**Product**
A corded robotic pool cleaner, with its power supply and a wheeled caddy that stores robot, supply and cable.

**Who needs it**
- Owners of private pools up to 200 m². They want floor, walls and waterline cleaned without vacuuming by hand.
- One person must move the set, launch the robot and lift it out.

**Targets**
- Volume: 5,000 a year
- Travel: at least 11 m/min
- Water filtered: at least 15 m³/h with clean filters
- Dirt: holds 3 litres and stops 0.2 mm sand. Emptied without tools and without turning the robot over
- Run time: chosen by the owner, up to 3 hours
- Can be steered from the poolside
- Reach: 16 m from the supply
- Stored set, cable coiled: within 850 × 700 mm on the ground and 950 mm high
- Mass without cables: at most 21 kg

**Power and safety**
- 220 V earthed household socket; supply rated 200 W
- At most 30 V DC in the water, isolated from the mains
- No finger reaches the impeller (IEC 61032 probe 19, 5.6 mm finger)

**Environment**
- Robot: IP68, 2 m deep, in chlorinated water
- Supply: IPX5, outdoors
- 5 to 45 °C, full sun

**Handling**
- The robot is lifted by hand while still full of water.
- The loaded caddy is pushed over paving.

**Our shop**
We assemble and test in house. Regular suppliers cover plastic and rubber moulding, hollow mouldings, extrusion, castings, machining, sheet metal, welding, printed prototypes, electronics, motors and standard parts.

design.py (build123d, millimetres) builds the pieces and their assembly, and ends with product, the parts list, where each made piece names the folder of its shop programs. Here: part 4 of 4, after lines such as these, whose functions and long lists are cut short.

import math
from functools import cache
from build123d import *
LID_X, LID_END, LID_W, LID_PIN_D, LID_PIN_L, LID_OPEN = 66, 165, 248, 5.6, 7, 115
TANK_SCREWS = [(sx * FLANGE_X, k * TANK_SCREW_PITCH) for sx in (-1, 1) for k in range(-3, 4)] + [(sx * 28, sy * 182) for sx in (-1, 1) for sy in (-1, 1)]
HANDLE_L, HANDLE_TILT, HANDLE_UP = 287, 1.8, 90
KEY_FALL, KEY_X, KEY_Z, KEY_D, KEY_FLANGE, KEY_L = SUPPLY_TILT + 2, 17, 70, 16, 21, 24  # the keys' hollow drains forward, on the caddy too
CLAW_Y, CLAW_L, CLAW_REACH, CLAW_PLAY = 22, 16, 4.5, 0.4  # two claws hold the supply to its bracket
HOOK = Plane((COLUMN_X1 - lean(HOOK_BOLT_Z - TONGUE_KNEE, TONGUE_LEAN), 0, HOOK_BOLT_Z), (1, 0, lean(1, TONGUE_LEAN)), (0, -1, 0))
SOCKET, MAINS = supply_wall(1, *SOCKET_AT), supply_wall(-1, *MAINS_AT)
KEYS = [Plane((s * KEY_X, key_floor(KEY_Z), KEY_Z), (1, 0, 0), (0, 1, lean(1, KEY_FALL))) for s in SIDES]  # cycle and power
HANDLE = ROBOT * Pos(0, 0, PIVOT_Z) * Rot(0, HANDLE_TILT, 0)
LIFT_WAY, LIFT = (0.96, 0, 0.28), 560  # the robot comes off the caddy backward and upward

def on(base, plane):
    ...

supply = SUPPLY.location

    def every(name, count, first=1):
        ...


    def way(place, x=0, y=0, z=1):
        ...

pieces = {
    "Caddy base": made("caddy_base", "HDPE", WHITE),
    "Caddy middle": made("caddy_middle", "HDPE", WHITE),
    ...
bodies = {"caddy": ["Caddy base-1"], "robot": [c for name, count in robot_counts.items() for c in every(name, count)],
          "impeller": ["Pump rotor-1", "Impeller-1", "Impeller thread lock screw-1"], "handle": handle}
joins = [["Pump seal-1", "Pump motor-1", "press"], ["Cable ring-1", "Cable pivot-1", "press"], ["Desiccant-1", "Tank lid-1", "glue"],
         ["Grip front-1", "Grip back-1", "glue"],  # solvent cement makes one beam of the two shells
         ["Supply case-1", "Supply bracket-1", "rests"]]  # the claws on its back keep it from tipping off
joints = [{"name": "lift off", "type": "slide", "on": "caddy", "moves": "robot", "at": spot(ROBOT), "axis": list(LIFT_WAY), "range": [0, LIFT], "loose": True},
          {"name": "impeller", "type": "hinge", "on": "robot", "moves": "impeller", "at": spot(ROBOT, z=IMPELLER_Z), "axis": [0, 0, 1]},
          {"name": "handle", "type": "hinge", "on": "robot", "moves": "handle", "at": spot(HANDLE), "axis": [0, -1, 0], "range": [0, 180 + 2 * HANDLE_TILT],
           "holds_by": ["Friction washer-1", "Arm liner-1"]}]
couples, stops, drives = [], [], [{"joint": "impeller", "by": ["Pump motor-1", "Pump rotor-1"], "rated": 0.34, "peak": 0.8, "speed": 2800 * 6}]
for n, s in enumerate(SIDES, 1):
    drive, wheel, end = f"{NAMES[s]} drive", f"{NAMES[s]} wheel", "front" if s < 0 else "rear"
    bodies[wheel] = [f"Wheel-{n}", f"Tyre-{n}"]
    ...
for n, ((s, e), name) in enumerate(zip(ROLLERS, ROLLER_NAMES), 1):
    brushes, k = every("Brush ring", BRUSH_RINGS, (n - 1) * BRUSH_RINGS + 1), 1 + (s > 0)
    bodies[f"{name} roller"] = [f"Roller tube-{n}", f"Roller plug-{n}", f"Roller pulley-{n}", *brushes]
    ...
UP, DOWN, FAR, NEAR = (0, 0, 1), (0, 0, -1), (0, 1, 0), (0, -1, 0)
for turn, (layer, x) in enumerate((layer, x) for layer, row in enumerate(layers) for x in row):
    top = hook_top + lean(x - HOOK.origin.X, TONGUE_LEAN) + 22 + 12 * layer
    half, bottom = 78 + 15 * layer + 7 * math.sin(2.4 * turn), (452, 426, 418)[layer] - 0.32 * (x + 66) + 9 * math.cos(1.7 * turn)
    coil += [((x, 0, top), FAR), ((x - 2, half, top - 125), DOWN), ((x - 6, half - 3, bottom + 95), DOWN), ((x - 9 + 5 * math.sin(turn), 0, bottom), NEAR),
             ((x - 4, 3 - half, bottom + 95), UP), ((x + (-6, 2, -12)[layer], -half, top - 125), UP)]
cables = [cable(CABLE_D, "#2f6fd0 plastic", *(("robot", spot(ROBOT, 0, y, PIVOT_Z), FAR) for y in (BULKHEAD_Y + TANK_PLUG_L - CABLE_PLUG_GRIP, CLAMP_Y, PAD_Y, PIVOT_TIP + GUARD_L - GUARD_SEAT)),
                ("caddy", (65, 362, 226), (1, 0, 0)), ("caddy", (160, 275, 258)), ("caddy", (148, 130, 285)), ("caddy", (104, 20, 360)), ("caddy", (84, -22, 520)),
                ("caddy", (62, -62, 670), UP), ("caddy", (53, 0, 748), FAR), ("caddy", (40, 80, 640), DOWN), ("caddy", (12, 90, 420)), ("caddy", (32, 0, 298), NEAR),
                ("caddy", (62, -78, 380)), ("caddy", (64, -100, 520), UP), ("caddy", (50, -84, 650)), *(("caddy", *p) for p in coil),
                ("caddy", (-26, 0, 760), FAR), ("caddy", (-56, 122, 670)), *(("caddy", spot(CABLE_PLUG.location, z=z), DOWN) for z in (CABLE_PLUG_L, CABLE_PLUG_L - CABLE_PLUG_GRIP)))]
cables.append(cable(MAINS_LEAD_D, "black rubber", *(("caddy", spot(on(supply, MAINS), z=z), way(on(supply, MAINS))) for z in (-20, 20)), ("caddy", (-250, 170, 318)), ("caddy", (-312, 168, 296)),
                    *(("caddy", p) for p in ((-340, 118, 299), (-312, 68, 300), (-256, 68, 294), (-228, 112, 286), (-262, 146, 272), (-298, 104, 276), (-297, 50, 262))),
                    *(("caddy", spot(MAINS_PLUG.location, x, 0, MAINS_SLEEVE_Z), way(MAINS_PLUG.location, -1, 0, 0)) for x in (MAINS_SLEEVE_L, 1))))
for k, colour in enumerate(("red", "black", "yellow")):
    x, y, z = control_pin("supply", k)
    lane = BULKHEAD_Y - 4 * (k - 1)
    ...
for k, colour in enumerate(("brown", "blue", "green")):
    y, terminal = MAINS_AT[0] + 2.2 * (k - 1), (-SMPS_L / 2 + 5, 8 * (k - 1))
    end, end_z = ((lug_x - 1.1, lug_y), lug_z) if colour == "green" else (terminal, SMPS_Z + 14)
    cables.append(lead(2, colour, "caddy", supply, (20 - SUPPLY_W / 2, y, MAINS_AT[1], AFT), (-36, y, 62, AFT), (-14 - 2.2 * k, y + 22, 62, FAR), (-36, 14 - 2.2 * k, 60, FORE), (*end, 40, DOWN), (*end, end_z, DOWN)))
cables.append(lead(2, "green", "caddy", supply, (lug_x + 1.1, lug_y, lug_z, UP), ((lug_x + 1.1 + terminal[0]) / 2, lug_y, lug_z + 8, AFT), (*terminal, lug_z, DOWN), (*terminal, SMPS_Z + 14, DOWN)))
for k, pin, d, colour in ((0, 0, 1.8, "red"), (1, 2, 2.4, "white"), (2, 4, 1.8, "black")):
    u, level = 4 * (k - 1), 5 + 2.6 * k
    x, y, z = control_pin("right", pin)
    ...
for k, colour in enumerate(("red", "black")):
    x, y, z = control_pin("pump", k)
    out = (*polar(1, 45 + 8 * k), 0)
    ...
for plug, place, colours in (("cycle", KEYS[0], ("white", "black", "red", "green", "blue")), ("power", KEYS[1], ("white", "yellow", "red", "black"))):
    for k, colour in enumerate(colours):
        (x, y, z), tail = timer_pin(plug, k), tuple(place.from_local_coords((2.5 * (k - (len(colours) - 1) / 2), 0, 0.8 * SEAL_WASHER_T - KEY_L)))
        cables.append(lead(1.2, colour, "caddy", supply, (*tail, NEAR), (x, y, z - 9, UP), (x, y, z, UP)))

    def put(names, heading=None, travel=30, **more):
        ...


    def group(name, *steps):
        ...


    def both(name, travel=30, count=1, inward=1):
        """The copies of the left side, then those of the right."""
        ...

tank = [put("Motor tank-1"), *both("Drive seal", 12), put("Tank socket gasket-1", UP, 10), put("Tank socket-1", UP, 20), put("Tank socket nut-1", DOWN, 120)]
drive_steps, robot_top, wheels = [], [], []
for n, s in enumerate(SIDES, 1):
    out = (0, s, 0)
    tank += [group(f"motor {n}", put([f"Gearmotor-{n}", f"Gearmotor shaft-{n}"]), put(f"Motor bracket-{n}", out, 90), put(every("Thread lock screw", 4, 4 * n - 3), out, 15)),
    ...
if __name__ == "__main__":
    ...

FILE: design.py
    tank += [group("pump", put(["Pump motor-1", "Pump rotor-1"]), put("Pump seal-1", UP, 40), put("Pump O-ring-1", UP, 45)), put("@pump", DOWN, 160), put(every("Pump screw", 4), DOWN, 120), put("Tank gasket-1", DOWN, 10),
             group("tank lid", put("Tank lid-1"), put("Control board-1", UP), put(every("Board screw", 4), UP, 15), put("Desiccant-1", UP)), put("@tank lid", DOWN),
             put(every("Tank screw", len(TANK_SCREWS)), DOWN, 20), put("Impeller-1", UP), put("Impeller thread lock screw-1", UP, 15)]
    connection = [put("Cable clamp-1", UP, 50), put("Tank plug-1", UP, 70), put("Cable clamp-2", UP, 50), put(every("Clamp screw", 2), UP, 60)]  # through the hood's window
    forward = way(HANDLE, -1, 0, 0)
    handle_steps = [put("Grip back-1"), *both("Arm liner", 40), put("Grip front-1", forward, 110), put(every("Grip screw", 4), forward, 70),
                    *both("Handle arm"), *both("Arm screw", 25, 3), *both("Arm inlay", 10)]
    top = [put("Upper body-1"), put(every("Float", 4), DOWN, 110), *both("Friction washer", 10), group("handle", *handle_steps), put("@handle", UP, 80), put("Pivot-1", NEAR), put("Cable pivot-1", FAR),
           *both("Pivot nut", 15, inward=-1), put("Cable ring-1", FAR, 25), put("Bend guard-1", FAR, 15)]
    robot = [put("Chassis-1"), put(every("Drain flap", 2), DOWN, 12), group("tank", *tank), put("@tank", UP, 130), put(every("Foot screw", 4), DOWN), group("top", *top), put("@top", UP, 120), *connection, *robot_top,
             put("Cover-1", UP, 80), put(every("Cover screw", 4), DOWN, 40), put("Outlet guard-1", UP, 35), put(every("Guard screw", 2), UP, 40), *drive_steps]
    front, back = way(supply), way(supply, z=-1)
    inside = lambda plane: (way(on(supply, plane), z=-1), 16)
    outside = lambda plane: (way(on(supply, plane)), 30)
    supply_steps = [put("Supply case-1"), put(every("Key gasket", 2), *outside(KEYS[0])), put(["Cycle key-1", "Power key-1"], *outside(KEYS[0])), put(every("Key nut", 2), way(on(supply, KEYS[0]), z=-1), KEY_L + 2),
                    put("Socket gasket-1", *outside(SOCKET)), put("Output socket-1", *outside(SOCKET)),
                    put(every("Socket washer", 4), *outside(SOCKET)), put(every("Socket screw", 4), *outside(SOCKET)), put(every("Socket nut", 4), *inside(SOCKET)), put("Mains gland-1", *outside(MAINS)), put("Mains gland nut-1", *inside(MAINS)),
                    put("Timer board-1", back, 12), put(every("Timer screw", 4), back, 15),
                    group("supply back", put("Supply back-1"), put("Supply gasket-1", front, 10), put("Power module-1", front, 80), put(every("Module screw", 4), front, 15),
                          put("Earth lock washer-1", front, 10), put("Earth lug-1", front, 10), put("Earth screw-1", front, 15)),
                    put("@supply back", back, 90), put(every("Sealing washer", 4), back, 85), put(every("Supply screw", 4), back, 100)]
    hook_way = list(HOOK.x_dir)
    order = [put("Caddy base-1"), put("Caddy middle-1", UP, 110), put("Caddy axle-1", NEAR, 520), *wheels, put("Caddy loop-1", UP, 70), put("Post plate-2", (1, 0, 0), 55),
             put("Supply bracket-1", (-1, 0, 0)), put(every("Bracket screw", 2), (-1, 0, 0), 20), put("Cable hook-1", hook_way), put("Post plate-1", [-v for v in hook_way], 55), put(every("Hook screw", 2), hook_way, 20),
             group("robot", *robot), put("@robot", LIFT_WAY, LIFT), group("supply", *supply_steps),
             {"put": ["@supply"], "path": [[(CLAW_L + 3) * v for v in way(supply, 0, 1, 0)], [130 * v for v in front]]}, put("Mains plug-1", NEAR, 200), put("Cable plug-1", FAR)]

    product = {
        "name": "Robotic pool cleaner on its caddy",
        "yearly": 5000,
        "pieces": pieces,
        "bodies": bodies,
        "joins": joins,
        "joints": joints,
        "stops": stops,
        "couples": couples,
        "drives": drives,
        "cables": cables,
        "order": order,
        "carries": [{"on": ["Cable hook-1"], "newtons": 25}],  # the wet cable
        "show": [{"move": {"lift off": LIFT}, "seconds": 1.2},
                 {"move": {"left drive": 540, "right drive": 540, "impeller": 2880, "front flap": 60, "rear flap": 60, "handle": HANDLE_UP}, "seconds": 2, "steady": True},
                 {"move": {"left drive": 900, "right drive": 180, "impeller": 5040}, "seconds": 1.2, "steady": True},
                 {"move": {"front flap": 0, "rear flap": 0, "handle": 0, "front lid": LID_OPEN, "rear lid": LID_OPEN}, "seconds": 1},
                 {"move": {"rear filter": 200}, "seconds": 1}],
        # IP68 is the robot's; the supply stays ashore and is IPX5
        "spec": {"grams": 18300, "volts": 220, "watts": 200, "ip": 68, "depth_m": 2, "use": "pool, wet, outdoor", "celsius": [5, 45]},
    }
